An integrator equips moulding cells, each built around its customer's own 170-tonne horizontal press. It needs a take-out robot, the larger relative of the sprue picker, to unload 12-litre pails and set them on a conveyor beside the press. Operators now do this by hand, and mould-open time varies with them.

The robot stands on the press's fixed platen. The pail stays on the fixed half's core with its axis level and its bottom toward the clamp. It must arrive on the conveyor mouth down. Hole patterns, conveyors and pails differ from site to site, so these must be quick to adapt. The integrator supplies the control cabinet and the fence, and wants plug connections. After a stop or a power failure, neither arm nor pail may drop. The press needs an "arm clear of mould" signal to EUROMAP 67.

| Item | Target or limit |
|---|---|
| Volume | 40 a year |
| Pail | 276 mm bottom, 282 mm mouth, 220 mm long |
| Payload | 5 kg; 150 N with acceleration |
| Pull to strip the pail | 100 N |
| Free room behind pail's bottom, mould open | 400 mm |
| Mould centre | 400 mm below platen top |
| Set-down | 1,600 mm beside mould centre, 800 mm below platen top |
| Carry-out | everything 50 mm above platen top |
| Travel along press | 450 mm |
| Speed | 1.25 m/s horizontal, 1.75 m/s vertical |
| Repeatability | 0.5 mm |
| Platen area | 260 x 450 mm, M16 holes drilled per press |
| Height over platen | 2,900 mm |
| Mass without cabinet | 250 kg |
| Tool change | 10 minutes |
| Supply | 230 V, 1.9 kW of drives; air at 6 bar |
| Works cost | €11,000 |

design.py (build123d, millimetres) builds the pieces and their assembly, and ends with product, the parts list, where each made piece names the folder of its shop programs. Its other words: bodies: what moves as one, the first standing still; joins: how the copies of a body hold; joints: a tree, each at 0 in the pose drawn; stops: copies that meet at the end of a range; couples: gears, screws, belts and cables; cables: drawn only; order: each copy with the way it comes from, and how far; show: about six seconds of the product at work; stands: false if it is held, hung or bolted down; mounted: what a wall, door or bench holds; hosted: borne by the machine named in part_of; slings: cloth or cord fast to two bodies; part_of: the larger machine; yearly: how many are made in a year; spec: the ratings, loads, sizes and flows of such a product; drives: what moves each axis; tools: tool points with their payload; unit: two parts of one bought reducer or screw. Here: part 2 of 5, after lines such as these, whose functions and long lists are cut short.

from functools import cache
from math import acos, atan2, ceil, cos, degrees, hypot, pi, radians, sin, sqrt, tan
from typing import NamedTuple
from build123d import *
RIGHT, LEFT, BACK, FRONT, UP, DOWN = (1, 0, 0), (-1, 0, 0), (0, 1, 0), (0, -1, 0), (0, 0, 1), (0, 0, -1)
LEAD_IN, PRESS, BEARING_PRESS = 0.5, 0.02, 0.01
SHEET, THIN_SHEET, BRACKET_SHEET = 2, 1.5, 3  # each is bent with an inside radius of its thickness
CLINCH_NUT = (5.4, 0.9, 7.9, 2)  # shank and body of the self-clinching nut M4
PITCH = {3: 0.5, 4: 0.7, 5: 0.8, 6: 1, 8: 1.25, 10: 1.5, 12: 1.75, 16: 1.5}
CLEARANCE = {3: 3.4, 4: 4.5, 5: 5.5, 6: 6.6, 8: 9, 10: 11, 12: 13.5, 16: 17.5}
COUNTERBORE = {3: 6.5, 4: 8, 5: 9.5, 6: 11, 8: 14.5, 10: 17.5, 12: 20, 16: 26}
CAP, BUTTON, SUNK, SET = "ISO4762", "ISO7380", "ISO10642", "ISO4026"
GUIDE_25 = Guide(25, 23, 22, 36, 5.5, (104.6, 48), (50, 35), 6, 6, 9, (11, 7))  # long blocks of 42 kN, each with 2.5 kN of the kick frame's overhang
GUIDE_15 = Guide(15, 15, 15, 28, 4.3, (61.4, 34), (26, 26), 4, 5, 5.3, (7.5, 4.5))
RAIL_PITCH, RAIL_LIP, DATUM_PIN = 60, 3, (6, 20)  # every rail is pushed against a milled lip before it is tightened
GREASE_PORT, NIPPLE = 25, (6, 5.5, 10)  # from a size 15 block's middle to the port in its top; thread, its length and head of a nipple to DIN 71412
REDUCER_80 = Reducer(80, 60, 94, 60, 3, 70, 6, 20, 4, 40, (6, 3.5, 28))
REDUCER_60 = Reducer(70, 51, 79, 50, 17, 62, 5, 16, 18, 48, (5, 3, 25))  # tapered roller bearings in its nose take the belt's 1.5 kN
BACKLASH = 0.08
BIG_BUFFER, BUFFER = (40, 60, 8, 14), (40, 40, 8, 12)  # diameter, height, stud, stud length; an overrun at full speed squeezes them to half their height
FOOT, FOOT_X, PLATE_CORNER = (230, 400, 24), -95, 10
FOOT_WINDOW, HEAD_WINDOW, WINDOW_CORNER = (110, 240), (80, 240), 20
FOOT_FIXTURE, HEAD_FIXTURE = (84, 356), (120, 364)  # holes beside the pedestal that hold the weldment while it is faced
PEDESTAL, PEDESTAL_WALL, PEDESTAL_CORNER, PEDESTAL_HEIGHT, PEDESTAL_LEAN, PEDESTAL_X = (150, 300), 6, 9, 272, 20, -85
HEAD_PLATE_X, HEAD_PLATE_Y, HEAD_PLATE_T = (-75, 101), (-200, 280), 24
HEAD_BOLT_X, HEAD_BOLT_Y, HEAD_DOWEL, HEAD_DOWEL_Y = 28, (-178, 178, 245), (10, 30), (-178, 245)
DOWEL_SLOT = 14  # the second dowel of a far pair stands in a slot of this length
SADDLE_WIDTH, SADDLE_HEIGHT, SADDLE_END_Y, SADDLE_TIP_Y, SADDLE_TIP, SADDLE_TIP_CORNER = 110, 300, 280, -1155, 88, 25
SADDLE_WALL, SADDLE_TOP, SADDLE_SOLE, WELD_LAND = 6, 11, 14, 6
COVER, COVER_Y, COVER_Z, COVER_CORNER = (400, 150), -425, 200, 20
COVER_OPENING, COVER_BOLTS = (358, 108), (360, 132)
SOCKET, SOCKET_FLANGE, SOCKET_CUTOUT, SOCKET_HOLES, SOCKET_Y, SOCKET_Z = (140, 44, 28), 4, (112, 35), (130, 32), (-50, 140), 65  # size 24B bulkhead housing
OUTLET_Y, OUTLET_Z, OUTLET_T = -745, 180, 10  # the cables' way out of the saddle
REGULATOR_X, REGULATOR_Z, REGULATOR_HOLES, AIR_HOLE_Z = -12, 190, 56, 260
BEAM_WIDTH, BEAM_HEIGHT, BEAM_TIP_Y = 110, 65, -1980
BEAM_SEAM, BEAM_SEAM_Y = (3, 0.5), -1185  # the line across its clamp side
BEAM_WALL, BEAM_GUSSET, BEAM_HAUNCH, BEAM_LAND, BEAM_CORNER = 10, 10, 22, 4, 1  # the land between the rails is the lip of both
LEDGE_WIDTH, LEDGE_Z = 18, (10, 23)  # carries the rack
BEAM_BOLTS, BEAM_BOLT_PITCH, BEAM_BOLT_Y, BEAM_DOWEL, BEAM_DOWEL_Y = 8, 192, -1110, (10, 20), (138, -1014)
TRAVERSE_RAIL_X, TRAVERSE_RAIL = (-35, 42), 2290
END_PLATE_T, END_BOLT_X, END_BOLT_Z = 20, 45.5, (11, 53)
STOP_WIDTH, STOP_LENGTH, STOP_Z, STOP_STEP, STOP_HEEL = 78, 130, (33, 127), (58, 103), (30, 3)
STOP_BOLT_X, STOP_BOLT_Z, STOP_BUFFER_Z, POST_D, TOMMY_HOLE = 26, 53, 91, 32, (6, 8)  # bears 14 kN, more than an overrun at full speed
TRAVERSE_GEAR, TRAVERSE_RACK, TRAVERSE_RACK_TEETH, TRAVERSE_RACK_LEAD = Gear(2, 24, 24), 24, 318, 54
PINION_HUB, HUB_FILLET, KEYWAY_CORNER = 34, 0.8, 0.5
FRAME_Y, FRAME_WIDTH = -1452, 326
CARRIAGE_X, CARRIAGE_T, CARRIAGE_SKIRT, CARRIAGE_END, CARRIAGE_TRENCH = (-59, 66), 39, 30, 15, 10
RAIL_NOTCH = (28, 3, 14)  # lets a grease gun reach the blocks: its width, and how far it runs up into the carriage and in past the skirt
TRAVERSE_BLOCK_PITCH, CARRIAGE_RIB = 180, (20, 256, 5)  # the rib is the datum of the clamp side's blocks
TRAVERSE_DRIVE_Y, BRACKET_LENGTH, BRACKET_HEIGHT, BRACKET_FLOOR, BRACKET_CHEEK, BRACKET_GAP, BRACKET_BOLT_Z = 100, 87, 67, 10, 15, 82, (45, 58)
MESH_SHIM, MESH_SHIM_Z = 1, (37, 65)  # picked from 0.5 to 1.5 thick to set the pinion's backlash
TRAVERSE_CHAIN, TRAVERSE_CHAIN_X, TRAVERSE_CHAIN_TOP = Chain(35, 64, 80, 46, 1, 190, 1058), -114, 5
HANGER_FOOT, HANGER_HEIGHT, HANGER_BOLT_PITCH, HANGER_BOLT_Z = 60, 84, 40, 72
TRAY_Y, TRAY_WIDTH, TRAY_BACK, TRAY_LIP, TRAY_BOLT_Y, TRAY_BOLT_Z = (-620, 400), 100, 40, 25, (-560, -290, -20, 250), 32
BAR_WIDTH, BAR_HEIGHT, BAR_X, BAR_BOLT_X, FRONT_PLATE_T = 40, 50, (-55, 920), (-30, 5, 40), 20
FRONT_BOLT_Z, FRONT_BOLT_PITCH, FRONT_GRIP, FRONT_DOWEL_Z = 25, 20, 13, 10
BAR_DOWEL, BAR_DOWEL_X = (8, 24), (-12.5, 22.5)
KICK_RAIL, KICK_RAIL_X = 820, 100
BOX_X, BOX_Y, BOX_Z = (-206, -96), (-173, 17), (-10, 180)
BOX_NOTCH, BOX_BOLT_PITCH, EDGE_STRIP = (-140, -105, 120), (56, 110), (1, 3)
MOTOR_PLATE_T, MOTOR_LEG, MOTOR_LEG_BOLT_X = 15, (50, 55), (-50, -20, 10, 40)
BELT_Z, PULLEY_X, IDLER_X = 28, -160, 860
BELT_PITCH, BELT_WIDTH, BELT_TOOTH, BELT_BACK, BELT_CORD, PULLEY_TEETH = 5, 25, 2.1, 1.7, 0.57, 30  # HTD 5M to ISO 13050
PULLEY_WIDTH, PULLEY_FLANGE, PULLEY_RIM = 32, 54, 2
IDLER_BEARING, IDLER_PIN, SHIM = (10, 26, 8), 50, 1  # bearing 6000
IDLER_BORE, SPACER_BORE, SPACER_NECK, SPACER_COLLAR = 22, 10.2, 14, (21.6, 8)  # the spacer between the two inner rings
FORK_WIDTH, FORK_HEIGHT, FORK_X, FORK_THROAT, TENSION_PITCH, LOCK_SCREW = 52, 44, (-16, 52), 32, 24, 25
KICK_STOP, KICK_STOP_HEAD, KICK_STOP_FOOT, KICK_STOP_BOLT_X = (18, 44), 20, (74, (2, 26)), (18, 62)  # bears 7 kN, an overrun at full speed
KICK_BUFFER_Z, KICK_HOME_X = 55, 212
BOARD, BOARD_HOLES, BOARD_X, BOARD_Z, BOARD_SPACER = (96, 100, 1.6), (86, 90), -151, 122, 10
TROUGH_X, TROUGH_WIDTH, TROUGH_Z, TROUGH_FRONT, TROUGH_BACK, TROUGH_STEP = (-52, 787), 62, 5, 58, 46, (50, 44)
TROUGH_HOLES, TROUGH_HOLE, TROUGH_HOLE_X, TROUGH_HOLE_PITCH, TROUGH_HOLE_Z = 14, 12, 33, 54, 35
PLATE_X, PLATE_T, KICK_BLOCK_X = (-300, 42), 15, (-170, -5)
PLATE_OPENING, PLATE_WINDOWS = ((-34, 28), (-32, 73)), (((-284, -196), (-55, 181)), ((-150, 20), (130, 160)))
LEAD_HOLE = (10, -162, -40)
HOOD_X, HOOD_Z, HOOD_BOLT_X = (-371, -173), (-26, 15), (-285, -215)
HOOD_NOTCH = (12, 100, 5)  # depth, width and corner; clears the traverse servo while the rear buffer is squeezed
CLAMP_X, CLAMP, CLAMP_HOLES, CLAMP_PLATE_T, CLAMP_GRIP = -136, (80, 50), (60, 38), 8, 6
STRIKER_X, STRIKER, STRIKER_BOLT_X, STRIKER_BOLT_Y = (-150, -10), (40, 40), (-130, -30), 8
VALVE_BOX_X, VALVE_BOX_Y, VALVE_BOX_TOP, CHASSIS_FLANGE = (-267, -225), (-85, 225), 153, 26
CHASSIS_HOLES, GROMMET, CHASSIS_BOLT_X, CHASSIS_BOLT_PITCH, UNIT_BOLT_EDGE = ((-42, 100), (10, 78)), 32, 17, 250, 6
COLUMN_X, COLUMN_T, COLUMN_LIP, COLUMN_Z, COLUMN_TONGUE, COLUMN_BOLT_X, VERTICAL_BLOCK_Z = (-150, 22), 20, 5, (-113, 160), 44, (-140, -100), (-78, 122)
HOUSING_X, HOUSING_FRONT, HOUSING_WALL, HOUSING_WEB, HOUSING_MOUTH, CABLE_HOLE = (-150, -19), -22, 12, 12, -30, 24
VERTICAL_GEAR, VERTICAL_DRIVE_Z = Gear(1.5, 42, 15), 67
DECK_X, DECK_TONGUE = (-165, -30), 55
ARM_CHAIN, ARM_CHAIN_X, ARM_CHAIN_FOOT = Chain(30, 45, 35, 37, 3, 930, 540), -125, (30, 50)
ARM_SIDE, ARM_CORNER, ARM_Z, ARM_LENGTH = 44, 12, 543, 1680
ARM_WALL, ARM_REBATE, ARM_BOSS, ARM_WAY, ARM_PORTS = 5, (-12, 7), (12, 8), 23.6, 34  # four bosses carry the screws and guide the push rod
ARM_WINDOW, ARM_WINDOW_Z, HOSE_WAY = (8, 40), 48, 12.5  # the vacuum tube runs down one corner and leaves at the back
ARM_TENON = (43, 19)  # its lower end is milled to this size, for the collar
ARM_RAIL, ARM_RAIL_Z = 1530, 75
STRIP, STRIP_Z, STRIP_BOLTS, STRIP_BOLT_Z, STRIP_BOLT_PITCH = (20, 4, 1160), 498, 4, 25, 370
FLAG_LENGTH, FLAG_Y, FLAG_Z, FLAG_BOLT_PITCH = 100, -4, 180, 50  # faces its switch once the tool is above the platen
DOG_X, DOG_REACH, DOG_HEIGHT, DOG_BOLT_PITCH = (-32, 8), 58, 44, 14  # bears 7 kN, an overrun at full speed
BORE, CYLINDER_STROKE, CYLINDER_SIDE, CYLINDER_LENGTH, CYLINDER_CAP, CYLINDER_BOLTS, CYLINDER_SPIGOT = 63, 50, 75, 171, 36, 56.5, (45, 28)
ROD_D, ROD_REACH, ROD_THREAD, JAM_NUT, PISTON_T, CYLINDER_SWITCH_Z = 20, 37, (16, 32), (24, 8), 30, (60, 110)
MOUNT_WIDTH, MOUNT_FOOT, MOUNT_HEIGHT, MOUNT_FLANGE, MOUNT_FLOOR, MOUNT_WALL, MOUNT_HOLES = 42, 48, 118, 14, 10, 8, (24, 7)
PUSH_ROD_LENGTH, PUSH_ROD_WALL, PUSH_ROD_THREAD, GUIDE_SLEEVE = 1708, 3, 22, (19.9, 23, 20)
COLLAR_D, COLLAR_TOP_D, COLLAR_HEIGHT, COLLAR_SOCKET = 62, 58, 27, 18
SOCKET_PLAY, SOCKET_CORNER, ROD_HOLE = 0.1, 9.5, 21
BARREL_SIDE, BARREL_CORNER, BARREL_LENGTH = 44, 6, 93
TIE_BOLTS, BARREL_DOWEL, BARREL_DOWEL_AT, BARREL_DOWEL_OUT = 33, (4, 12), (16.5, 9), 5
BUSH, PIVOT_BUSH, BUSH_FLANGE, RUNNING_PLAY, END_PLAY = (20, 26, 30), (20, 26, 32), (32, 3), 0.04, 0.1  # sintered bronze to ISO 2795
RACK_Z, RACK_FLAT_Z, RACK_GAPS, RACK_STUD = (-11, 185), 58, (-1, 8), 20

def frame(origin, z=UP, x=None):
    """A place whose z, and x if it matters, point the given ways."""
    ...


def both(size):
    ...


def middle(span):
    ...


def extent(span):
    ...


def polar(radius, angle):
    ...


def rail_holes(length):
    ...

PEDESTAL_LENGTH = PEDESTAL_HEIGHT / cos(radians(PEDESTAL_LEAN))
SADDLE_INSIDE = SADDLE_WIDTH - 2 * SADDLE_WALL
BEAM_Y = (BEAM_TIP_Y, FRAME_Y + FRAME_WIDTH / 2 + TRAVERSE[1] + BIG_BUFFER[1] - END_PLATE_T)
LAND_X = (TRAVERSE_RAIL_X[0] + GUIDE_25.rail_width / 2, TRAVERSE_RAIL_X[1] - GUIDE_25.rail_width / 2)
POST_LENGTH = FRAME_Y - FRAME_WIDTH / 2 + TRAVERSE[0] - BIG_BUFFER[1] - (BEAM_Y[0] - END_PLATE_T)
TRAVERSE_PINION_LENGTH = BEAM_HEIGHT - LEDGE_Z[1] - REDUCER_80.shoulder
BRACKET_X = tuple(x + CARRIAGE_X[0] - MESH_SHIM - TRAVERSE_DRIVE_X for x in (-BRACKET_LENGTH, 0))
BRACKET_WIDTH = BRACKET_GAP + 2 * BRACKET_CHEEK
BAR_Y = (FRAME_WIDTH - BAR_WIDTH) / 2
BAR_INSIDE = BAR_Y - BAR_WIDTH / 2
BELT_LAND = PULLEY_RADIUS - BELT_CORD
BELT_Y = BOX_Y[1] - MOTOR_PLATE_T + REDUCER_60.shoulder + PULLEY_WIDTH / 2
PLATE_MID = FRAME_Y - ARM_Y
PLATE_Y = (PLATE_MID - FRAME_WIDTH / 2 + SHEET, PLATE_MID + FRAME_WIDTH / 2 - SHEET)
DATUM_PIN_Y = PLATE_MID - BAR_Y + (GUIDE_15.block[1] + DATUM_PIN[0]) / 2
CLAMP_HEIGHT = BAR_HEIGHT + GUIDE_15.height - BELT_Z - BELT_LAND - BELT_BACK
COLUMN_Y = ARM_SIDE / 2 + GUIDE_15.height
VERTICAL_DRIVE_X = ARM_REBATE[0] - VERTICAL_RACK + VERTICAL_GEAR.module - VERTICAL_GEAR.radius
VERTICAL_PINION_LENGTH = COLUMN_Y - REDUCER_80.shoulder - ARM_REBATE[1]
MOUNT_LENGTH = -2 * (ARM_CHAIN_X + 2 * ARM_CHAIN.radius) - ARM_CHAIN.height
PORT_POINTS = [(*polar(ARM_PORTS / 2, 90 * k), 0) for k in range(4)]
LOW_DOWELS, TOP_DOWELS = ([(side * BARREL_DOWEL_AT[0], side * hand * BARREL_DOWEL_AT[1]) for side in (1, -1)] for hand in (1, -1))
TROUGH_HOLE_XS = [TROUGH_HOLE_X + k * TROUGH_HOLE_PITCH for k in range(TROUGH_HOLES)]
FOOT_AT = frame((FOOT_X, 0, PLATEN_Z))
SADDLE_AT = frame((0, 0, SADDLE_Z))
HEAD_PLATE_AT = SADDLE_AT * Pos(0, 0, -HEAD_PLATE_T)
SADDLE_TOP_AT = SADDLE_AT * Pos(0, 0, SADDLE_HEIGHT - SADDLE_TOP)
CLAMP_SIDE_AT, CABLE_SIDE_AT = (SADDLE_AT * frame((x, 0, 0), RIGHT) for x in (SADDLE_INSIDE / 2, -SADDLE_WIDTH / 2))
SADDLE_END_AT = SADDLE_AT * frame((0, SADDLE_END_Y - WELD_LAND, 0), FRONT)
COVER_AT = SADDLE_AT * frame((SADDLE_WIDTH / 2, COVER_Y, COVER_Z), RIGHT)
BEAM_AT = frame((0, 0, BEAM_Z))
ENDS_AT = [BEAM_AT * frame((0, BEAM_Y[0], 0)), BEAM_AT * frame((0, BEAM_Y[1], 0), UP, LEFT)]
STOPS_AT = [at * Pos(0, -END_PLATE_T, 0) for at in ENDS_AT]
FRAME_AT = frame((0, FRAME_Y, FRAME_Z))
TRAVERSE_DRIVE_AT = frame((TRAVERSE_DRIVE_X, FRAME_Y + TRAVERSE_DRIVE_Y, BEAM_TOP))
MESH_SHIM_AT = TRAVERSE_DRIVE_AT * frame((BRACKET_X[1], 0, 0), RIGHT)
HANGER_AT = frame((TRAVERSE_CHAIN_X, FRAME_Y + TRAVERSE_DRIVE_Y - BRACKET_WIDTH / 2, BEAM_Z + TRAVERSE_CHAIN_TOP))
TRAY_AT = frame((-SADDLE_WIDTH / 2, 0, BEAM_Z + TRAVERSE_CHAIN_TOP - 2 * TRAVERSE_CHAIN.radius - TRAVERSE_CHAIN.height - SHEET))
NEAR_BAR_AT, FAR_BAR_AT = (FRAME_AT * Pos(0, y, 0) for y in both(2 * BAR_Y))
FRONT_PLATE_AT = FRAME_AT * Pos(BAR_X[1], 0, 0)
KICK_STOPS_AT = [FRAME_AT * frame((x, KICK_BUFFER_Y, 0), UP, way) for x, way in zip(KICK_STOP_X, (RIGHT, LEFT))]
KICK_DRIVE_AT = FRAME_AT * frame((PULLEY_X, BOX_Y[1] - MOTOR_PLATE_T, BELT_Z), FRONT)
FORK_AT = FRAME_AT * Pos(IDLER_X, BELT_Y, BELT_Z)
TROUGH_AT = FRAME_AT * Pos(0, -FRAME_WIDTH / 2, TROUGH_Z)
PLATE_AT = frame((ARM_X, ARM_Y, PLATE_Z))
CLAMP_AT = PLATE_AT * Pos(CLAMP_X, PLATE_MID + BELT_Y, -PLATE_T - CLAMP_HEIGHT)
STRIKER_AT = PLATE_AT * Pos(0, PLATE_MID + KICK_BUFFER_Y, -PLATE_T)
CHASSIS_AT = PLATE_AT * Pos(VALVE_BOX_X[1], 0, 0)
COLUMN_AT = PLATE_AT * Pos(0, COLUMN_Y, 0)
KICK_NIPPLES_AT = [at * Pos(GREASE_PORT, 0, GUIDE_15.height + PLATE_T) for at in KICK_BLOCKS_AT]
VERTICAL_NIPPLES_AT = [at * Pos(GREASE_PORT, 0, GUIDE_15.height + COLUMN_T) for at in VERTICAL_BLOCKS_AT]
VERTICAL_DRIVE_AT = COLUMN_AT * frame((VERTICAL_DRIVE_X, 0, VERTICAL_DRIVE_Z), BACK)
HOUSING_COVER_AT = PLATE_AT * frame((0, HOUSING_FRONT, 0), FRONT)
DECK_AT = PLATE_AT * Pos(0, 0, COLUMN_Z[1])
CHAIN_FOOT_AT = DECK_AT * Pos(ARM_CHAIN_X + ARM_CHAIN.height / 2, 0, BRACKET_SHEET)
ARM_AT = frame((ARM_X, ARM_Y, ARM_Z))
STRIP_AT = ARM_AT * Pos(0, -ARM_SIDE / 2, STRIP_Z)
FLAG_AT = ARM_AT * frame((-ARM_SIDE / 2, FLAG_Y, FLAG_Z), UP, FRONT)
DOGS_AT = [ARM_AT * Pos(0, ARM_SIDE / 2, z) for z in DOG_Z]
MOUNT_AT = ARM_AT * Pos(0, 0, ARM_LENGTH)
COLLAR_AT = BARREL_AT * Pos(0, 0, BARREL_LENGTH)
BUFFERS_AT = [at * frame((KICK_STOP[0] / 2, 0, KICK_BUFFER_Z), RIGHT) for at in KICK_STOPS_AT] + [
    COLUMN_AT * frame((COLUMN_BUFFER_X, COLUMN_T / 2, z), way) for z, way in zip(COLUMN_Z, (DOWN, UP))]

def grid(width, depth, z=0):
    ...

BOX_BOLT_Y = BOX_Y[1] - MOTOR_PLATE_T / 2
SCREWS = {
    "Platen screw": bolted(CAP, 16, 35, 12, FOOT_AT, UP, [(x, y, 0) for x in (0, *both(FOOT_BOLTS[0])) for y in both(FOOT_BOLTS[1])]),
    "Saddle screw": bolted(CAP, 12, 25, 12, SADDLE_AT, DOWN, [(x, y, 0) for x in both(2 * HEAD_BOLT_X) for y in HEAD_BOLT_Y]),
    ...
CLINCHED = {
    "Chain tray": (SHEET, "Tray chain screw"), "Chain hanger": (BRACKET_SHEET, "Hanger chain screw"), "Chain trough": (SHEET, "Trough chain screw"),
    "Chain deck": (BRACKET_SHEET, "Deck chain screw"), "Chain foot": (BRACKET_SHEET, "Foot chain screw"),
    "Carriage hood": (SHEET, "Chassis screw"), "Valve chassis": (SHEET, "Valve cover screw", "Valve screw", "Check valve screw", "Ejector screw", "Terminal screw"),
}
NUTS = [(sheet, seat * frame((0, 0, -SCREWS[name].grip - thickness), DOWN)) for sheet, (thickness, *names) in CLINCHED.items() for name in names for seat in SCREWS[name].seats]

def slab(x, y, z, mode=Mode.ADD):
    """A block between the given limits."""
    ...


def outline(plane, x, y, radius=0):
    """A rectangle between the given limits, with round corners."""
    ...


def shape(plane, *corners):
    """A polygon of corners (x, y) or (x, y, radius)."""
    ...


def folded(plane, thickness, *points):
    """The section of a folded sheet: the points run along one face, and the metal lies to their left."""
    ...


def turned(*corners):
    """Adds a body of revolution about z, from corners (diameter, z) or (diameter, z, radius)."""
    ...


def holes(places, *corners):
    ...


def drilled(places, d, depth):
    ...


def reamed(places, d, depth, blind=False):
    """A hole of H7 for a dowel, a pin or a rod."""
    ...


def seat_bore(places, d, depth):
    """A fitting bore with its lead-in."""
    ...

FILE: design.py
def slotted(at, width, length, depth):
    """A milled slot with round ends, along the x of that place."""
    with BuildSketch(Plane(at)) as slot:
        SlotOverall(length, width)
    extrude(slot.sketch, -depth, mode=Mode.SUBTRACT)


def dowel_pair(ys, d, z, way, depth):
    """A hole for the first dowel of a pair along y, and a slot for the second."""
    reamed([frame((0, ys[0], z), way)], d + PRESS, depth)
    slotted(frame((0, ys[1], z), way, BACK), d + PRESS, DOWEL_SLOT, depth)


def drill_point(d):
    return d / 2 / tan(radians(59))


def threaded(places, d, engaged, through=None):
    """Tapped holes for so much thread: blind, or through a wall of that thickness."""
    if through:
        return drilled(places, d, through)
    thread, core = ceil(engaged + 1.5 * PITCH[d]), round(d - PITCH[d] + 0.01, 1)
    depth = thread + 2 * PITCH[d]
    holes(places, (d, 0), (d, thread), (core, thread), (core, depth), (0, depth + drill_point(core)))


def own_seats(name, at, which=slice(None)):
    return [at.inverse() * seat for seat in SCREWS[name].seats[which]]


def clearance(name, at, sink=0, which=slice(None)):
    """The clearance holes of a set of screws in the piece at that place; sink is the depth of their counterbores."""
    s = SCREWS[name]
    if s.kind == SUNK:
        cone = 2.24 * s.d + 2 * sink
        head = [(cone, -sink), (CLEARANCE[s.d], (cone - CLEARANCE[s.d]) / 2 - sink)]
    else:
        head = [(COUNTERBORE[s.d], -sink), (COUNTERBORE[s.d], 0), (CLEARANCE[s.d], 0)] if sink else [(CLEARANCE[s.d], 0)]
    holes(own_seats(name, at, which), *head, (CLEARANCE[s.d], s.grip + (0.5 if s.kind == SUNK else 0)))


def tapped(name, at, through=None, which=slice(None)):
    """The tapped holes of a set of screws in the piece at that place."""
    s = SCREWS[name]
    threaded([seat * Pos(0, 0, -s.grip) for seat in own_seats(name, at, which)], s.d, s.length - s.grip, through)


def nut_holes(sheet, at):
    drilled([at.inverse() * place for host, place in NUTS if host == sheet], CLINCH_NUT[0], CLINCHED[sheet][0])


def part(k, count):
    """The k-th group of so many screws in a set."""
    return slice(k * count, (k + 1) * count)


def gear_outline(gear):
    """Involute teeth of 20 degrees, one of them on +x."""
    base, root, tip = gear.radius * cos(radians(20)), gear.radius - 1.25 * gear.module, gear.radius + gear.module
    involute = lambda r: tan(acos(base / r)) - acos(base / r)
    half = lambda r: degrees((gear.pitch / 2 - BACKLASH) / 2 / gear.radius + involute(gear.radius) - involute(max(r, base)))
    start, step = max(base, root), 360 / gear.teeth
    flank = (start, (2 * start + tip) / 3, tip)
    with BuildSketch() as sketch:
        with BuildLine():
            for angle in (k * step for k in range(gear.teeth)):
                for side in (-1, 1):
                    ThreePointArc(*[polar(r, angle + side * half(r)) for r in flank])
                    if start > root:
                        Line(polar(root, angle + side * half(root)), polar(start, angle + side * half(start)))
                ThreePointArc(polar(tip, angle - half(tip)), polar(tip, angle), polar(tip, angle + half(tip)))
                ThreePointArc(polar(root, angle + half(root)), polar(root, angle + step / 2), polar(root, angle + step - half(root)))
        make_face()
    return sketch.sketch


def rack_gap(gear, along, line):
    """The four corners of a rack's gap about that point of its pitch line."""
    m = gear.module
    half = lambda rise: gear.pitch / 4 + BACKLASH / 2 + rise * tan(radians(20))
    return [(along - half(m), line + m), (along - half(-1.25 * m), line - 1.25 * m), (along + half(-1.25 * m), line - 1.25 * m), (along + half(m), line + m)]


def keyway_depth(shaft, key):
    """From the axis to the floor of a hub's keyway (DIN 6885)."""
    return shaft / 2 + key[0] - key[1] + 0.3


# ---------------------------------------------------------------- pedestal and saddle


def make_foot():
    with BuildPart() as foot:
        extrude(outline(Plane.XY, both(FOOT[0]), both(FOOT[1]), PLATE_CORNER), FOOT[2])
        extrude(outline(Plane.XY.shift_origin((PEDESTAL_X - FOOT_X, 0, 0)), both(FOOT_WINDOW[0]), both(FOOT_WINDOW[1]), WINDOW_CORNER), FOOT[2], mode=Mode.SUBTRACT)
        drilled([Pos(at) for at in grid(*FOOT_FIXTURE, FOOT[2])], CLEARANCE[6], FOOT[2])
        clearance("Platen screw", FOOT_AT, FOOT[2] - SCREWS["Platen screw"].grip)
    return foot.part


def make_pedestal():
    """A rectangular hollow section, mitred at both ends."""
    with BuildPart() as pedestal:
        with BuildSketch(Plane.XY.offset(-PEDESTAL[0])):
            RectangleRounded(*PEDESTAL, PEDESTAL_CORNER)
            RectangleRounded(*(side - 2 * PEDESTAL_WALL for side in PEDESTAL), PEDESTAL_CORNER - PEDESTAL_WALL, mode=Mode.SUBTRACT)
        extrude(amount=PEDESTAL_LENGTH + 2 * PEDESTAL[0])
        level = (-sin(radians(PEDESTAL_LEAN)), 0, cos(radians(PEDESTAL_LEAN)))
        split(bisect_by=Plane((0, 0, 0), z_dir=level), keep=Keep.TOP)
        split(bisect_by=Plane((0, 0, PEDESTAL_LENGTH), z_dir=level), keep=Keep.BOTTOM)
    return pedestal.part


def make_head_plate():
    with BuildPart() as plate:
        extrude(outline(Plane.XY, HEAD_PLATE_X, HEAD_PLATE_Y, PLATE_CORNER), HEAD_PLATE_T)
        extrude(outline(Plane.XY, both(HEAD_WINDOW[0]), both(HEAD_WINDOW[1]), WINDOW_CORNER), HEAD_PLATE_T, mode=Mode.SUBTRACT)
        drilled([Pos(at) for at in grid(*HEAD_FIXTURE, HEAD_PLATE_T)], CLEARANCE[6], HEAD_PLATE_T)
        clearance("Saddle screw", HEAD_PLATE_AT, HEAD_PLATE_T - SCREWS["Saddle screw"].grip)
        reamed([Pos(0, y, HEAD_PLATE_T) for y in HEAD_DOWEL_Y], HEAD_DOWEL[0] - PRESS, HEAD_PLATE_T)
    return plate.part


def saddle_outline():
    """The sides stop short of the sole's underside, which is faced after welding."""
    top = SADDLE_HEIGHT - SADDLE_TOP
    return shape(Plane.XY, (SADDLE_END_Y, WELD_LAND), (SADDLE_END_Y, top), (SADDLE_TIP_Y, top), (SADDLE_TIP_Y, SADDLE_HEIGHT - SADDLE_TIP, SADDLE_TIP_CORNER), (HEAD_PLATE_Y[0], WELD_LAND))


def make_saddle_clamp_side():
    with BuildPart() as side:
        extrude(saddle_outline(), SADDLE_WALL)
        extrude(outline(Plane.XY.shift_origin((COVER_Y, COVER_Z, 0)), *map(both, COVER_OPENING), COVER_CORNER), SADDLE_WALL, mode=Mode.SUBTRACT)
        tapped("Cover screw", CLAMP_SIDE_AT, SADDLE_WALL)
    return side.part


def make_saddle_cable_side():
    with BuildPart() as side:
        extrude(saddle_outline(), SADDLE_WALL)
        with BuildSketch():
            with Locations(*[(y, SOCKET_Z) for y in SOCKET_Y], (OUTLET_Y, OUTLET_Z)):
                RectangleRounded(*SOCKET_CUTOUT, 3)
        extrude(amount=SADDLE_WALL, mode=Mode.SUBTRACT)
        for name in ("Socket screw", "Tray screw", "Earth screw"):
            tapped(name, CABLE_SIDE_AT, SADDLE_WALL)
    return side.part


def make_saddle_top():
    with BuildPart() as top:
        slab(both(SADDLE_WIDTH), (SADDLE_TIP_Y, SADDLE_END_Y), (0, SADDLE_TOP))
        tapped("Beam screw", SADDLE_TOP_AT, SADDLE_TOP)
        dowel_pair(BEAM_DOWEL_Y, BEAM_DOWEL[0], SADDLE_TOP, UP, SADDLE_TOP)
    return top.part


def make_saddle_sole():
    with BuildPart() as sole:
        slab(both(SADDLE_INSIDE), HEAD_PLATE_Y, (0, SADDLE_SOLE))
        tapped("Saddle screw", SADDLE_AT, SADDLE_SOLE)
        dowel_pair(HEAD_DOWEL_Y, HEAD_DOWEL[0], 0, DOWN, SADDLE_SOLE)
    return sole.part


def make_saddle_belly():
    """Closes the tip and the slope, set back for the fillet welds."""
    slope = (SADDLE_HEIGHT - SADDLE_TIP - WELD_LAND) / (HEAD_PLATE_Y[0] - SADDLE_TIP_Y)
    under = lambda y: (y, (HEAD_PLATE_Y[0] - y) * slope + 2 * WELD_LAND)
    tip = SADDLE_TIP_Y + WELD_LAND
    with BuildPart() as belly:
        extrude(folded(Plane.YZ, SADDLE_WALL, (tip, SADDLE_HEIGHT - SADDLE_TOP), under(tip), under(HEAD_PLATE_Y[0] - 2)), SADDLE_INSIDE / 2, both=True)
    return belly.part


def make_saddle_end():
    with BuildPart() as end:
        slab(both(SADDLE_INSIDE), (SADDLE_SOLE, SADDLE_HEIGHT - SADDLE_TOP), (0, SADDLE_WALL))
        drilled([Pos(REGULATOR_X, AIR_HOLE_Z, SADDLE_WALL)], CABLE_HOLE, SADDLE_WALL)
        tapped("Regulator screw", SADDLE_END_AT, SADDLE_WALL)
        tapped("Dump valve screw", SADDLE_END_AT, SADDLE_WALL)
    return end.part


def make_service_cover():
    with BuildPart() as cover:
        extrude(outline(Plane.XY, both(COVER[0]), both(COVER[1]), COVER_CORNER), SHEET)
        clearance("Cover screw", COVER_AT)
    return cover.part


def make_chain_tray():
    with BuildPart() as tray:
        section = folded(Plane.XZ.offset(-middle(TRAY_Y)), SHEET, (-TRAY_WIDTH, TRAY_LIP), (-TRAY_WIDTH, 0), (0, 0), (0, TRAY_BACK))
        extrude(section, extent(TRAY_Y) / 2, both=True)
        clearance("Tray screw", TRAY_AT)
        nut_holes("Chain tray", TRAY_AT)
    return tray.part


# ---------------------------------------------------------------- traverse


def beam_section(stock=0):
    """The corners of the extrusion, outside and inside, with that stock on the seats of rails and rack."""
    w, inner, top = BEAM_WIDTH / 2, BEAM_WIDTH / 2 - BEAM_WALL, BEAM_HEIGHT - BEAM_WALL
    seat, crown, left, right = BEAM_HEIGHT + stock, BEAM_HEIGHT + BEAM_LAND, LAND_X[0] - stock, LAND_X[1] + stock
    ledge = [(-w - stock, LEDGE_Z[1] + stock), (-w - LEDGE_WIDTH, LEDGE_Z[1] + stock), (-w - LEDGE_WIDTH, LEDGE_Z[0], BEAM_CORNER), (-w, LEDGE_Z[0], 3)]
    outside = [(-w, 0, BEAM_CORNER), (w, 0, BEAM_CORNER), (w, seat), (right, seat), (right, crown), (left, crown), (left, seat), (-w - stock, seat), *ledge]
    half = [(inner - BEAM_GUSSET, BEAM_WALL), (inner, BEAM_WALL + BEAM_GUSSET), (inner, top - BEAM_HAUNCH), (inner - BEAM_HAUNCH, top)]
    return outside, [(x, z, 3) for x, z in half] + [(-x, z, 3) for x, z in half[::-1]]


def make_traverse_beam():
    with BuildPart() as beam:
        for corners, mode in zip(beam_section(), (Mode.ADD, Mode.SUBTRACT)):
            extrude(shape(Plane.XZ.offset(-middle(BEAM_Y)), *corners), extent(BEAM_Y) / 2, both=True, mode=mode)
        slab((BEAM_WIDTH / 2 - BEAM_SEAM[1], BEAM_WIDTH), [BEAM_SEAM_Y + y for y in both(BEAM_SEAM[0])], (0, BEAM_HEIGHT), Mode.SUBTRACT)
        tapped("Traverse rail screw", BEAM_AT)
        tapped("Traverse rack screw", BEAM_AT, extent(LEDGE_Z) + 1)
        drilled([seat * Pos(0, 0, BEAM_HEIGHT + BEAM_LAND - BEAM_WALL) for seat in own_seats("Beam screw", BEAM_AT)], COUNTERBORE[SCREWS["Beam screw"].d], BEAM_LAND + BEAM_WALL)
        clearance("Beam screw", BEAM_AT)
        reamed([frame((0, y, 0), DOWN) for y in BEAM_DOWEL_Y], BEAM_DOWEL[0] - PRESS, BEAM_WALL)
        tapped("End plate screw", BEAM_AT)
    return beam.part


def make_end_plate():
    with BuildPart() as plate:
        slab(both(BEAM_WIDTH + 2), (-END_PLATE_T, 0), (0, BEAM_HEIGHT))
        clearance("End plate screw", ENDS_AT[0], END_PLATE_T - SCREWS["End plate screw"].grip, part(0, 4))
        clearance("Stop block screw", ENDS_AT[0], END_PLATE_T - SCREWS["Stop block screw"].grip, part(0, 2))
    return plate.part


def make_stop_block():
    """Its heel runs down the end plate, and so takes the buffer's leverage off the screws."""
    (low, high), (heel, toe) = STOP_Z, STOP_HEEL
    with BuildPart() as block:
        side = shape(Plane.YZ, (-STOP_LENGTH, low, 3), (-heel, low, 10), (-heel, toe, 3), (0, toe), (0, STOP_STEP[1], 3), (-STOP_STEP[0], STOP_STEP[1], 10), (-STOP_STEP[0], high, 3), (-STOP_LENGTH, high, 3))
        extrude(side, STOP_WIDTH / 2, both=True)
        tapped("Stop block screw", STOPS_AT[0], which=part(0, 2))
        threaded([frame((0, 0, STOP_BUFFER_Z), BACK)], BIG_BUFFER[2], BIG_BUFFER[3])
    return block.part


def post_profile():
    stud, length = BIG_BUFFER[2:]
    return [(0, -length), (stud - 2, -length), (stud, 1 - length), (stud, -3), (stud - 2, -3), (stud - 2, 0), (POST_D, 0), (POST_D, POST_LENGTH - LEAD_IN), (POST_D - 2 * LEAD_IN, POST_LENGTH), (0, POST_LENGTH)]


def make_buffer_post():
    d, depth = TOMMY_HOLE
    with BuildPart() as post:
        turned(*post_profile())
        threaded([Pos(0, 0, POST_LENGTH)], *BIG_BUFFER[2:])
        holes([frame((POST_D / 2, 0, POST_LENGTH / 2), RIGHT)], (d, 0), (d, depth), (0, depth + drill_point(d)))
    return post.part


def make_traverse_carriage():
    low, datum, (notch, rise, run) = -CARRIAGE_T - CARRIAGE_SKIRT, TRAVERSE_RAIL_X[1] - GUIDE_25.block[1] / 2, RAIL_NOTCH
    inside = FRAME_WIDTH / 2 - CARRIAGE_END
    with BuildPart() as carriage:
        slab(CARRIAGE_X, both(FRAME_WIDTH), (low, 0))
        slab(CARRIAGE_X, (-inside, inside), (low, -CARRIAGE_T), Mode.SUBTRACT)
        slab(CARRIAGE_X, both(2 * BAR_INSIDE), (-CARRIAGE_TRENCH, 0), Mode.SUBTRACT)
        slab((datum - CARRIAGE_RIB[0], datum), both(CARRIAGE_RIB[1]), (-CARRIAGE_T - CARRIAGE_RIB[2], -CARRIAGE_T))
        for x in TRAVERSE_RAIL_X:
            for y in ((inside - run, FRAME_WIDTH), (-FRAME_WIDTH, run - inside)):
                extrude(outline(Plane.XY.offset(low), (x - notch / 2, x + notch / 2), y, 10), CARRIAGE_SKIRT + rise, mode=Mode.SUBTRACT)
        clearance("Traverse block screw", FRAME_AT, CARRIAGE_T - CARRIAGE_TRENCH - SCREWS["Traverse block screw"].grip)
        for name in ("Kick bar screw", "Motor plate screw", "Drive bracket screw"):
            tapped(name, FRAME_AT)
        reamed([Pos(x, y, 0) for y in both(2 * BAR_Y) for x in BAR_DOWEL_X], BAR_DOWEL[0] - PRESS, BAR_DOWEL[1] / 2 + 2, blind=True)
    return carriage.part

def make_drive_bracket():
    with BuildPart() as bracket:
        slab(BRACKET_X, both(BRACKET_WIDTH), (-BRACKET_FLOOR, BRACKET_HEIGHT))
        slab(BRACKET_X, both(BRACKET_GAP), (0, BRACKET_HEIGHT), Mode.SUBTRACT)
        seat_bore([Pos(0, 0, 0)], REDUCER_80.pilot, BRACKET_FLOOR)
        clearance("Traverse reducer screw", TRAVERSE_DRIVE_AT)
        clearance("Drive bracket screw", TRAVERSE_DRIVE_AT, BRACKET_LENGTH + MESH_SHIM - SCREWS["Drive bracket screw"].grip)
        tapped("Hanger screw", TRAVERSE_DRIVE_AT, BRACKET_CHEEK)
        tapped("Switch screw", TRAVERSE_DRIVE_AT, which=part(0, 2))
    return bracket.part


def make_mesh_shim():
    with BuildPart() as shim:
        extrude(outline(Plane.XY, both(BRACKET_WIDTH), MESH_SHIM_Z, 2), MESH_SHIM)
        drilled([seat * Pos(0, 0, MESH_SHIM - SCREWS["Drive bracket screw"].grip) for seat in own_seats("Drive bracket screw", MESH_SHIM_AT)], CLEARANCE[6], MESH_SHIM)
    return shim.part


def pinion(gear, length):
    with BuildPart() as wheel:
        extrude(gear_outline(gear), gear.width)
        turned((0, 0), (PINION_HUB + 4, 0), (PINION_HUB + 4, gear.width), (PINION_HUB, gear.width, HUB_FILLET), (PINION_HUB, length - LEAD_IN), (PINION_HUB - 2 * LEAD_IN, length), (0, length))
        seat_bore([Pos(0, 0, length)], REDUCER_80.shaft, length)
        extrude(outline(Plane.XY, (0, keyway_depth(REDUCER_80.shaft, REDUCER_80.key)), both(REDUCER_80.key[0]), KEYWAY_CORNER), length, mode=Mode.SUBTRACT)
    return wheel.part


def make_traverse_pinion():
    return pinion(TRAVERSE_GEAR, TRAVERSE_PINION_LENGTH)


def make_chain_hanger():
    with BuildPart() as hanger:
        extrude(folded(Plane.YZ, BRACKET_SHEET, (-HANGER_FOOT, 0), (0, 0), (0, HANGER_HEIGHT)), TRAVERSE_CHAIN.width / 2 - 2, both=True)
        clearance("Hanger screw", HANGER_AT)
        nut_holes("Chain hanger", HANGER_AT)
    return hanger.part


# ---------------------------------------------------------------- kick frame


def kick_bar(at, k):
    inward = 1 - 2 * k
    slab(BAR_X, both(BAR_WIDTH), (0, BAR_HEIGHT))
    slab(BAR_X, (inward * GUIDE_15.rail_width / 2, inward * BAR_WIDTH / 2), (BAR_HEIGHT, BAR_HEIGHT + RAIL_LIP))
    clearance("Kick bar screw", at, BAR_HEIGHT - SCREWS["Kick bar screw"].grip, part(k, len(BAR_BOLT_X)))
    reamed([Pos(x, 0, BAR_HEIGHT) for x in BAR_DOWEL_X], BAR_DOWEL[0] + PRESS, BAR_HEIGHT)
    tapped("Kick rail screw", at, which=part(k, len(rail_holes(KICK_RAIL))))
    tapped("Front plate screw", at, which=part(k, 2))
    reamed([frame((BAR_X[1], 0, FRONT_DOWEL_Z), RIGHT)], DATUM_PIN[0] - PRESS, DATUM_PIN[1] / 2 + 2, blind=True)


def make_near_kick_bar():
    with BuildPart() as bar:
        kick_bar(NEAR_BAR_AT, 0)
        tapped("Trough screw", NEAR_BAR_AT)
    return bar.part


def make_far_kick_bar():
    with BuildPart() as bar:
        kick_bar(FAR_BAR_AT, 1)
        tapped("Kick stop screw", FAR_BAR_AT)
        tapped("Switch screw", FAR_BAR_AT, which=part(1, 2))
    return bar.part


def make_front_plate():
    with BuildPart() as plate:
        slab((0, FRONT_PLATE_T), both(FRAME_WIDTH), (0, BAR_HEIGHT))
        for name in ("Front plate screw", "Tension screw"):
            clearance(name, FRONT_PLATE_AT, FRONT_PLATE_T - FRONT_GRIP)
        threaded([frame((FRONT_PLATE_T, BELT_Y, BELT_Z + z), RIGHT) for z in both(TENSION_PITCH)], SCREWS["Lock screw"].d, 0, FRONT_PLATE_T)
        reamed([frame((FRONT_PLATE_T, y, FRONT_DOWEL_Z), RIGHT) for y in both(2 * BAR_Y)], DATUM_PIN[0] + PRESS, FRONT_PLATE_T)
    return plate.part


def make_kick_stop():
    """Its foot runs under the striker."""
    (back, face), (toe, (low, instep)), top = both(KICK_STOP[0]), KICK_STOP_FOOT, KICK_BUFFER_Z + KICK_STOP_HEAD
    with BuildPart() as stop:
        extrude(shape(Plane.XZ, (back, low, 2), (toe, low, 2), (toe, instep, 2), (face, instep, 7.5), (face, top), (back, top, 2)), KICK_STOP[1] / 2, both=True)
        clearance("Kick stop screw", KICK_STOPS_AT[0], which=part(0, 2))
        threaded([frame((face, 0, KICK_BUFFER_Z), RIGHT)], BUFFER[2], 0, KICK_STOP[0])
    return stop.part


def make_motor_plate():
    left, right, low, top = BOX_X[0] + THIN_SHEET, BOX_X[1] - THIN_SHEET - 0.5, BOX_Z[0] + THIN_SHEET + 0.5, BOX_Z[1] - THIN_SHEET
    heel = CARRIAGE_X[0] - 4
    with BuildPart() as plate:
        side = shape(Plane.XZ.offset(-BOX_BOLT_Y), (left, low, 4), (heel - 30, low, 20), (heel, -CARRIAGE_TRENCH, 20), (MOTOR_LEG[0], -CARRIAGE_TRENCH), (MOTOR_LEG[0], MOTOR_LEG[1], 4), (right, MOTOR_LEG[1], 10), (right, top, 4), (left, top, 4))
        extrude(side, MOTOR_PLATE_T / 2, both=True)
        seat_bore([FRAME_AT.inverse() * KICK_DRIVE_AT], REDUCER_60.pilot, MOTOR_PLATE_T)
        clearance("Kick reducer screw", FRAME_AT, MOTOR_PLATE_T - SCREWS["Kick reducer screw"].grip)
        clearance("Motor plate screw", FRAME_AT, MOTOR_LEG[1] + CARRIAGE_TRENCH - SCREWS["Motor plate screw"].grip)
        threaded([seat * Pos(0, 0, -BOARD[2] - BOARD_SPACER) for seat in own_seats("Board screw", FRAME_AT)], 3, 6)
        tapped("Box top screw", FRAME_AT)
        tapped("Box side screw", FRAME_AT)
    return plate.part


def make_rear_box():
    """A pan on its clamp side, with top, front and floor folded from it."""
    t, (low, top), (front, back) = THIN_SHEET, BOX_Z, BOX_Y
    left, right = BOX_X[0] + t, BOX_X[1]
    with BuildPart() as box:
        extrude(folded(Plane.XZ.offset(-back), t, (left, low), (right, low), (right, top), (left, top)), back - front - 2 * t, dir=FRONT)
        extrude(folded(Plane.XY.offset(low + 2 * t), t, (left, front), (right, front), (right, back)), top - low - 4 * t, dir=UP)
        for z in ((low, low + t), (top - t, top)):
            slab((left, right - 2 * t), (front + t + 0.2, back), z)
        slab((left, right - 2 * t), (front, front + t), (low + t, top - t))
        slab((right - 4 * t, right), (back - MOTOR_PLATE_T - 1, back), (low, MOTOR_LEG[1] + 12), Mode.SUBTRACT)
        slab(BOX_NOTCH[:2], (back - BOX_NOTCH[2], back), (low, low + t), Mode.SUBTRACT)  # cable entry
        slab((BOX_NOTCH[1], right), (back - MOTOR_PLATE_T - 1, back), (low, low + 2 * t), Mode.SUBTRACT)
        clearance("Box top screw", FRAME_AT)
    return box.part


def make_rear_box_side():
    with BuildPart() as side:
        extrude(outline(Plane.YZ.offset(BOX_X[0]), BOX_Y, BOX_Z, 1), THIN_SHEET)
        clearance("Box side screw", FRAME_AT)
    return side.part


def make_io_board():
    with BuildPart() as board:
        with BuildSketch():
            Rectangle(*BOARD[:2])
            with GridLocations(*BOARD_HOLES, 2, 2):
                Circle(3.2 / 2, mode=Mode.SUBTRACT)
        extrude(amount=BOARD[2])
    return board.part


def make_idler_fork():
    with BuildPart() as fork:
        slab(FORK_X, both(FORK_WIDTH), both(FORK_HEIGHT))
        extrude(outline(Plane.XY, (FORK_X[0] - 10, FORK_THROAT + 2), both(PULLEY_WIDTH + 2 * SHIM), 5.5), FORK_HEIGHT / 2, both=True, mode=Mode.SUBTRACT)
        seat_bore([frame((0, FORK_WIDTH / 2, 0), BACK)], IDLER_BEARING[0] - PRESS, FORK_WIDTH)
        tapped("Tension screw", FORK_AT, FORK_X[1] - FORK_THROAT + 4)
    return fork.part


def idler_profile():
    """One half, from the middle of the bore round to the tread."""
    w, rim, tread = PULLEY_WIDTH / 2, PULLEY_RIM + 0.5, round(2 * (BELT_LAND - BELT_TOOTH), 1)
    bore, seat = IDLER_BORE, IDLER_BEARING[1] - BEARING_PRESS
    return [(bore, w - IDLER_BEARING[2]), (seat, w - IDLER_BEARING[2]), (seat, w - LEAD_IN), (seat + 2 * LEAD_IN, w), (PULLEY_FLANGE, w), (PULLEY_FLANGE, w - rim), (tread, w - rim)]


def make_idler():
    half = idler_profile()
    with BuildPart() as idler:
        turned(*half, *[(d, -z) for d, z in half[::-1]])
    return idler.part


def spacer_profile():
    """One half, from the bore round to the collar."""
    end, (collar, width) = PULLEY_WIDTH / 2 - IDLER_BEARING[2], SPACER_COLLAR
    return [(SPACER_BORE, end - LEAD_IN), (SPACER_BORE + 2 * LEAD_IN, end), (SPACER_NECK, end), (SPACER_NECK, width / 2), (collar - 2 * LEAD_IN, width / 2), (collar, width / 2 - LEAD_IN)]


def make_idler_spacer():
    """It backs one inner ring on the other while the pin is pressed through; until then its collar centres it in the idler."""
    half = spacer_profile()
    with BuildPart() as spacer:
        turned(*half, *[(d, -z) for d, z in half[::-1]])
    return spacer.part


def make_chain_trough():
    with BuildPart() as trough:
        section = folded(Plane.YZ.offset(middle(TROUGH_X)), SHEET, (-TROUGH_WIDTH, TROUGH_FRONT), (-TROUGH_WIDTH, 0), (0, 0), (0, TROUGH_BACK))
        extrude(section, extent(TROUGH_X) / 2, both=True)
        slab((TROUGH_X[0], TROUGH_X[0] + TROUGH_STEP[0]), (-TROUGH_WIDTH, SHEET - TROUGH_WIDTH), (TROUGH_STEP[1], TROUGH_FRONT), Mode.SUBTRACT)
        drilled([frame((x, -TROUGH_WIDTH, TROUGH_HOLE_Z), FRONT) for x in TROUGH_HOLE_XS], TROUGH_HOLE, SHEET)
        clearance("Trough screw", TROUGH_AT)
        nut_holes("Chain trough", TROUGH_AT)
    return trough.part


# ---------------------------------------------------------------- kick carriage


def make_kick_carriage():
    with BuildPart() as plate:
        extrude(outline(Plane.XY, PLATE_X, PLATE_Y, 4), -PLATE_T)
        for x, y in (PLATE_OPENING, *PLATE_WINDOWS):
            extrude(outline(Plane.XY, x, y, 5.5), -PLATE_T, mode=Mode.SUBTRACT)
        for name in ("Kick block screw", "Striker screw", "Column screw", "Housing foot screw"):
            clearance(name, PLATE_AT, PLATE_T - SCREWS[name].grip)
        clearance("Belt clamp screw", PLATE_AT, PLATE_T - CLAMP_GRIP)
        drilled([Pos(*LEAD_HOLE[1:], 0)], LEAD_HOLE[0], PLATE_T)
        reamed([Pos(x, DATUM_PIN_Y, 0) for x in KICK_BLOCK_X], DATUM_PIN[0] - PRESS, PLATE_T)
        threaded([PLATE_AT.inverse() * at for at in KICK_NIPPLES_AT], NIPPLE[0], 0, PLATE_T)
        tapped("Switch screw", PLATE_AT, which=part(1, 4))
        tapped("Near hood screw", PLATE_AT)
        tapped("Far hood screw", PLATE_AT)
    return plate.part


def make_belt_clamp():
    with BuildPart() as clamp:
        slab(both(CLAMP[0]), both(CLAMP[1]), (0, CLAMP_HEIGHT))
        clearance("Belt clamp screw", CLAMP_AT)
    return clamp.part


def make_striker():
    with BuildPart() as striker:
        slab(STRIKER_X, both(STRIKER[0]), (-STRIKER[1], 0))
        tapped("Striker screw", STRIKER_AT)
    return striker.part


def make_column():
    (left, right), (low, top), tongue = COLUMN_X, COLUMN_Z, -COLUMN_TONGUE / 2
    with BuildPart() as column:
        side = shape(Plane.XZ, (left, 0), (tongue, 0, 7.5), (tongue, low), (right, low), (right, top), (left, top))
        extrude(side, COLUMN_T, dir=BACK)
        slab((GUIDE_15.block[1] / 2, right), (-COLUMN_LIP, 0), COLUMN_Z)
        threaded([COLUMN_AT.inverse() * at for at in VERTICAL_NIPPLES_AT], NIPPLE[0], 0, COLUMN_T)
        drilled([frame((VERTICAL_DRIVE_X, 0, VERTICAL_DRIVE_Z), FRONT)], REDUCER_80.body + 2, COLUMN_T)
        clearance("Vertical block screw", COLUMN_AT, COLUMN_T - SCREWS["Vertical block screw"].grip)
        tapped("Housing screw", COLUMN_AT, COLUMN_T)
        tapped("Column screw", COLUMN_AT)
        threaded([COLUMN_AT.inverse() * at for at in BUFFERS_AT[2:]], *BUFFER[2:])
    return column.part


def make_drive_housing():
    top, web = COLUMN_Z[1], COLUMN_Y - HOUSING_WEB
    with BuildPart() as housing:
        slab(HOUSING_X, (HOUSING_FRONT, COLUMN_Y), (0, top))
        slab((HOUSING_MOUTH, HOUSING_X[1]), (HOUSING_FRONT, web), (0, top), Mode.SUBTRACT)
        room = outline(Plane.XZ.offset(-web), (HOUSING_X[0] + HOUSING_WALL, 0), (HOUSING_WALL, top - HOUSING_WALL), 10)
        extrude(room, web - HOUSING_FRONT, dir=FRONT, mode=Mode.SUBTRACT)
        seat_bore([PLATE_AT.inverse() * VERTICAL_DRIVE_AT], REDUCER_80.pilot, HOUSING_WEB)
        drilled([Pos(ARM_CHAIN_X, 0, top)], CABLE_HOLE, HOUSING_WALL + 10)
        drilled([frame((HOUSING_X[0], *CHASSIS_HOLES[1]), LEFT)], CABLE_HOLE, HOUSING_WALL)
        clearance("Vertical reducer screw", PLATE_AT)
        clearance("Housing screw", PLATE_AT)
        tapped("Housing cover screw", PLATE_AT)
        for name in ("Housing foot screw", "Deck screw", "Chain foot screw"):
            tapped(name, PLATE_AT, HOUSING_WALL)
    return housing.part


def make_housing_cover():
    with BuildPart() as cover:
        extrude(outline(Plane.XY, (HOUSING_X[0], HOUSING_MOUTH), (0.5, COLUMN_Z[1] - 0.5), 3), SHEET)
        clearance("Housing cover screw", HOUSING_COVER_AT)
    return cover.part


def make_vertical_pinion():
    return pinion(VERTICAL_GEAR, VERTICAL_PINION_LENGTH)


def make_chain_deck():
    """Carries the moving end of the kick chain and the fixed end of the arm's chain."""
    (left, right), front = DECK_X, PLATE_MID - FRAME_WIDTH / 2 - TROUGH_WIDTH + 6
    with BuildPart() as deck:
        extrude(shape(Plane.XY, (left, front, 3), (left + DECK_TONGUE, front, 3), (left + DECK_TONGUE, HOUSING_FRONT - 4, 15), (right, HOUSING_FRONT - 4, 3), (right, COLUMN_Y, 3), (left, COLUMN_Y, 3)), BRACKET_SHEET, dir=UP)
        drilled([Pos(ARM_CHAIN_X, 0, BRACKET_SHEET)], CABLE_HOLE, BRACKET_SHEET)
        clearance("Deck screw", DECK_AT)
        clearance("Chain foot screw", DECK_AT)
        nut_holes("Chain deck", DECK_AT)
    return deck.part


def make_chain_foot():
    with BuildPart() as foot:
        extrude(folded(Plane.XZ, BRACKET_SHEET, (0, ARM_CHAIN_FOOT[1]), (0, 0), (ARM_CHAIN_FOOT[0], 0)), ARM_CHAIN.width / 2, both=True)
        clearance("Chain foot screw", CHAIN_FOOT_AT)
        nut_holes("Chain foot", CHAIN_FOOT_AT)
    return foot.part


def make_carriage_hood():
    near, far, (depth, width, corner) = PLATE_Y[0] - SHEET, PLATE_Y[1] + SHEET, HOOD_NOTCH
    with BuildPart() as hood:
        section = folded(Plane.YZ.offset(middle(HOOD_X)), SHEET, (far, HOOD_Z[0] + 6), (far, HOOD_Z[1]), (near, HOOD_Z[1]), (near, HOOD_Z[0]))
        extrude(section, extent(HOOD_X) / 2, both=True)
        notch = outline(Plane.XY.offset(HOOD_Z[1]), (HOOD_X[0] - depth, HOOD_X[0] + depth), [PLATE_MID + TRAVERSE_DRIVE_Y + y for y in both(width)], corner)
        extrude(notch, -SHEET, mode=Mode.SUBTRACT)
        clearance("Near hood screw", PLATE_AT)
        clearance("Far hood screw", PLATE_AT)
        nut_holes("Carriage hood", PLATE_AT)
    return hood.part


def make_valve_chassis():
    top = VALVE_BOX_TOP - THIN_SHEET
    with BuildPart() as chassis:
        section = folded(Plane.XZ.offset(-middle(VALVE_BOX_Y)), SHEET, (-CHASSIS_FLANGE, top - SHEET), (-SHEET, top - SHEET), (-SHEET, HOOD_Z[1]), (CHASSIS_FLANGE, HOOD_Z[1]))
        extrude(section, extent(VALVE_BOX_Y) / 2 - THIN_SHEET - 1, both=True)
        drilled([frame((0, y, z), RIGHT) for y, z in CHASSIS_HOLES], GROMMET, SHEET)
        clearance("Chassis screw", CHASSIS_AT)
        nut_holes("Valve chassis", CHASSIS_AT)
    return chassis.part


def make_valve_cover():
    t, (near, far), left, low, top = THIN_SHEET, VALVE_BOX_Y, -extent(VALVE_BOX_X), HOOD_Z[1] + 1, VALVE_BOX_TOP
    with BuildPart() as cover:
        extrude(folded(Plane.XY.offset(low), t, (0, far), (left, far), (left, near), (0, near)), top - 2 * t - low, dir=UP)
        extrude(folded(Plane.XZ.offset(-far + 2 * t), t, (0, top), (left, top), (left, low)), far - near - 4 * t, dir=FRONT)
        slab((left + 2 * t, 0), (near, far), (top - t, top))
        for y in ((near, near + t), (far - t, far)):
            slab((left + 2 * t, 0), y, (low, top - t - 0.3))
        clearance("Valve cover screw", CHASSIS_AT)
    return cover.part


# ---------------------------------------------------------------- vertical arm


def arm_section(stock=0):
    """The corners of the extrusion, outside and inside, with that stock on the seats of rail and rack."""
    h, (step_x, step_y), rail = ARM_SIDE / 2, ARM_REBATE, GUIDE_15.rail_width / 2
    wall, way, boss, wide = h - ARM_WALL, ARM_WAY / 2, ARM_BOSS[0] / 2, ARM_BOSS[1]
    pad = [(rail + 1, h), (rail + 1, h + stock)] * bool(stock)
    back = [*pad, (stock - rail, h + stock), (stock - rail, h + RAIL_LIP), (step_x - stock, h + RAIL_LIP), (step_x - stock, step_y + stock), (-h, step_y + stock)]
    lobe = [(way, boss, 1), (wall, boss, 2), (wall, wall, ARM_CORNER - ARM_WALL), (boss, wall, 2), (boss, way, 1)]
    under_rack = [(-way, way, way - 0.1), (-way, -wide, 1), (-wall, -wide, 1.5), *[(-x, -y, r) for x, y, r in lobe[2:]]]
    return [(-h, -h, ARM_CORNER), (h, -h, ARM_CORNER), (h, h, ARM_CORNER), *back], [*lobe, *under_rack, *[(x, -y, r) for x, y, r in lobe[::-1]]]


def make_vertical_arm():
    h, (tenon, length) = ARM_SIDE / 2, ARM_TENON
    with BuildPart() as arm:
        for corners, mode in zip(arm_section(), (Mode.ADD, Mode.SUBTRACT)):
            extrude(shape(Plane.XY, *corners), ARM_LENGTH, dir=UP, mode=mode)
        for z in ((0, ARM_RAIL_Z), (ARM_RAIL_Z + ARM_RAIL, ARM_LENGTH)):
            slab(both(ARM_SIDE), (h, h + RAIL_LIP), z, Mode.SUBTRACT)
        with BuildSketch():
            Rectangle(2 * ARM_SIDE, 2 * ARM_SIDE)
            Rectangle(tenon, tenon, mode=Mode.SUBTRACT)
        extrude(amount=length, mode=Mode.SUBTRACT)
        slotted(frame((HOSE_WAY, h, ARM_WINDOW_Z), BACK, UP), *ARM_WINDOW, h - HOSE_WAY + 2)
        for name in ("Arm rack screw", "Collar screw", "Mount screw"):
            tapped(name, ARM_AT)
        for name in ("Arm rail screw", "Dog screw", "Strip screw", "Flag screw"):
            tapped(name, ARM_AT, h - ARM_WAY / 2 + 0.5)
    return arm.part


def make_switch_strip():
    with BuildPart() as strip:
        slab(both(STRIP[0]), (-STRIP[1], 0), (0, STRIP[2]))
        clearance("Strip screw", STRIP_AT)
    return strip.part


def make_arm_flag():
    with BuildPart() as flag:
        slab(both(STRIP[0]), (-STRIP[1], 0), (0, FLAG_LENGTH))
        clearance("Flag screw", FLAG_AT)
    return flag.part


def make_arm_dog():
    with BuildPart() as dog:
        extrude(outline(Plane.XY, DOG_X, (0, DOG_REACH), 3), DOG_HEIGHT)
        clearance("Dog screw", DOGS_AT[0], DOG_REACH - SCREWS["Dog screw"].grip, part(0, 3))
    return dog.part


def make_cylinder_mount():
    """Its window leaves room for the spanners on the piston rod and its jam nut."""
    underside = MOUNT_HEIGHT - MOUNT_FLANGE
    with BuildPart() as mount:
        slab(both(MOUNT_LENGTH), both(MOUNT_WIDTH), (0, underside))
        extrude(outline(Plane.XZ, both(MOUNT_LENGTH - 2 * MOUNT_WALL), (MOUNT_FLOOR, underside), 9.5), MOUNT_WIDTH, both=True, mode=Mode.SUBTRACT)
        slab(both(MOUNT_LENGTH), both(MOUNT_FOOT), (0, MOUNT_FLOOR))
        slab(both(MOUNT_LENGTH), both(CYLINDER_SIDE), (underside, MOUNT_HEIGHT))
        seat_bore([Pos(0, 0, MOUNT_HEIGHT)], CYLINDER_SPIGOT[0], MOUNT_FLANGE + 0.5)
        drilled([Pos(at) for at in grid(CYLINDER_BOLTS, CYLINDER_BOLTS, MOUNT_HEIGHT)], CLEARANCE[SCREWS["Cylinder screw"].d], MOUNT_FLANGE)
        drilled([frame((0, 0, 0), DOWN)], MOUNT_HOLES[0], MOUNT_FLOOR)
        drilled([frame((HOSE_WAY, HOSE_WAY, 0), DOWN)], MOUNT_HOLES[1], MOUNT_FLOOR)
        drilled([frame(at, DOWN) for at in PORT_POINTS], CLEARANCE[SCREWS["Mount screw"].d], MOUNT_FLOOR)
        tapped("Arm chain screw", MOUNT_AT, MOUNT_WALL)
    return mount.part


def make_push_rod():
    with BuildPart() as rod:
        add(make_ring(ROD_D - 2 * PUSH_ROD_WALL, ROD_D, PUSH_ROD_LENGTH))
        threaded([Pos(0, 0, PUSH_ROD_LENGTH), frame((0, 0, 0), DOWN)], ROD_THREAD[0], PUSH_ROD_THREAD)
    return rod.part


def make_guide_sleeve():
    """Pressed on the push rod, it keeps that from bowing in the arm."""
    return make_plain_bush(*GUIDE_SLEEVE)


# ---------------------------------------------------------------- wrist


def collar_profile():
    return [(0, 0), (COLLAR_D - 4, 0), (COLLAR_D, 2), (COLLAR_TOP_D, COLLAR_HEIGHT - LEAD_IN), (COLLAR_TOP_D - 2 * LEAD_IN, COLLAR_HEIGHT), (0, COLLAR_HEIGHT)]


def barrel_dowel_holes(points, z, way, d, depth):
    reamed([frame((x, y, z), way) for x, y in points], d, depth + 1.5, blind=True)


def make_collar():
    """The socket centres the arm's end, and four screws draw that down on its floor."""
    floor, socket = COLLAR_HEIGHT - COLLAR_SOCKET, both(ARM_TENON[0] + SOCKET_PLAY)
    with BuildPart() as collar:
        turned(*collar_profile())
        extrude(outline(Plane.XY.offset(floor), socket, socket, SOCKET_CORNER), COLLAR_SOCKET, mode=Mode.SUBTRACT)
        chamfer(collar.faces().sort_by(Axis.Z)[-1].inner_wires()[0].edges(), LEAD_IN)
        drilled([frame((0, 0, 0), DOWN)], ROD_HOLE, floor)
        clearance("Collar screw", COLLAR_AT, floor - SCREWS["Collar screw"].grip)
        tapped("Tie screw", COLLAR_AT, floor)
        barrel_dowel_holes(TOP_DOWELS, 0, DOWN, BARREL_DOWEL[0] + PRESS, BARREL_DOWEL_OUT)
    return collar.part


def make_barrel():
    """A bush in each end of its one bore guides the rack."""
    with BuildPart() as barrel:
        extrude(outline(Plane.XY, both(BARREL_SIDE), both(BARREL_SIDE), BARREL_CORNER), BARREL_LENGTH)
        for dowels, z, way in ((TOP_DOWELS, BARREL_LENGTH, UP), (LOW_DOWELS, 0, DOWN)):
            seat_bore([frame((0, 0, z), way)], BUSH[1] - PRESS, BARREL_LENGTH)
            drilled([frame(at, way) for at in grid(TIE_BOLTS, TIE_BOLTS, z)], CLEARANCE[SCREWS["Tie screw"].d], BARREL_LENGTH / 2 + 1)
            barrel_dowel_holes(dowels, z, way, BARREL_DOWEL[0] - PRESS, BARREL_DOWEL[1] - BARREL_DOWEL_OUT)
    return barrel.part


def rack_profile():
    (low, top), d, stud = RACK_Z, BUSH[0] - RUNNING_PLAY, ROD_THREAD[0]
    return [(0, low), (d - 2, low), (d, low + 1), (d, top - LEAD_IN), (d - 2 * LEAD_IN, top), (stud - 2.5, top), (stud - 2.5, top + 3), (stud, top + 3), (stud, top + RACK_STUD - 1), (stud - 2, top + RACK_STUD), (0, top + RACK_STUD)]
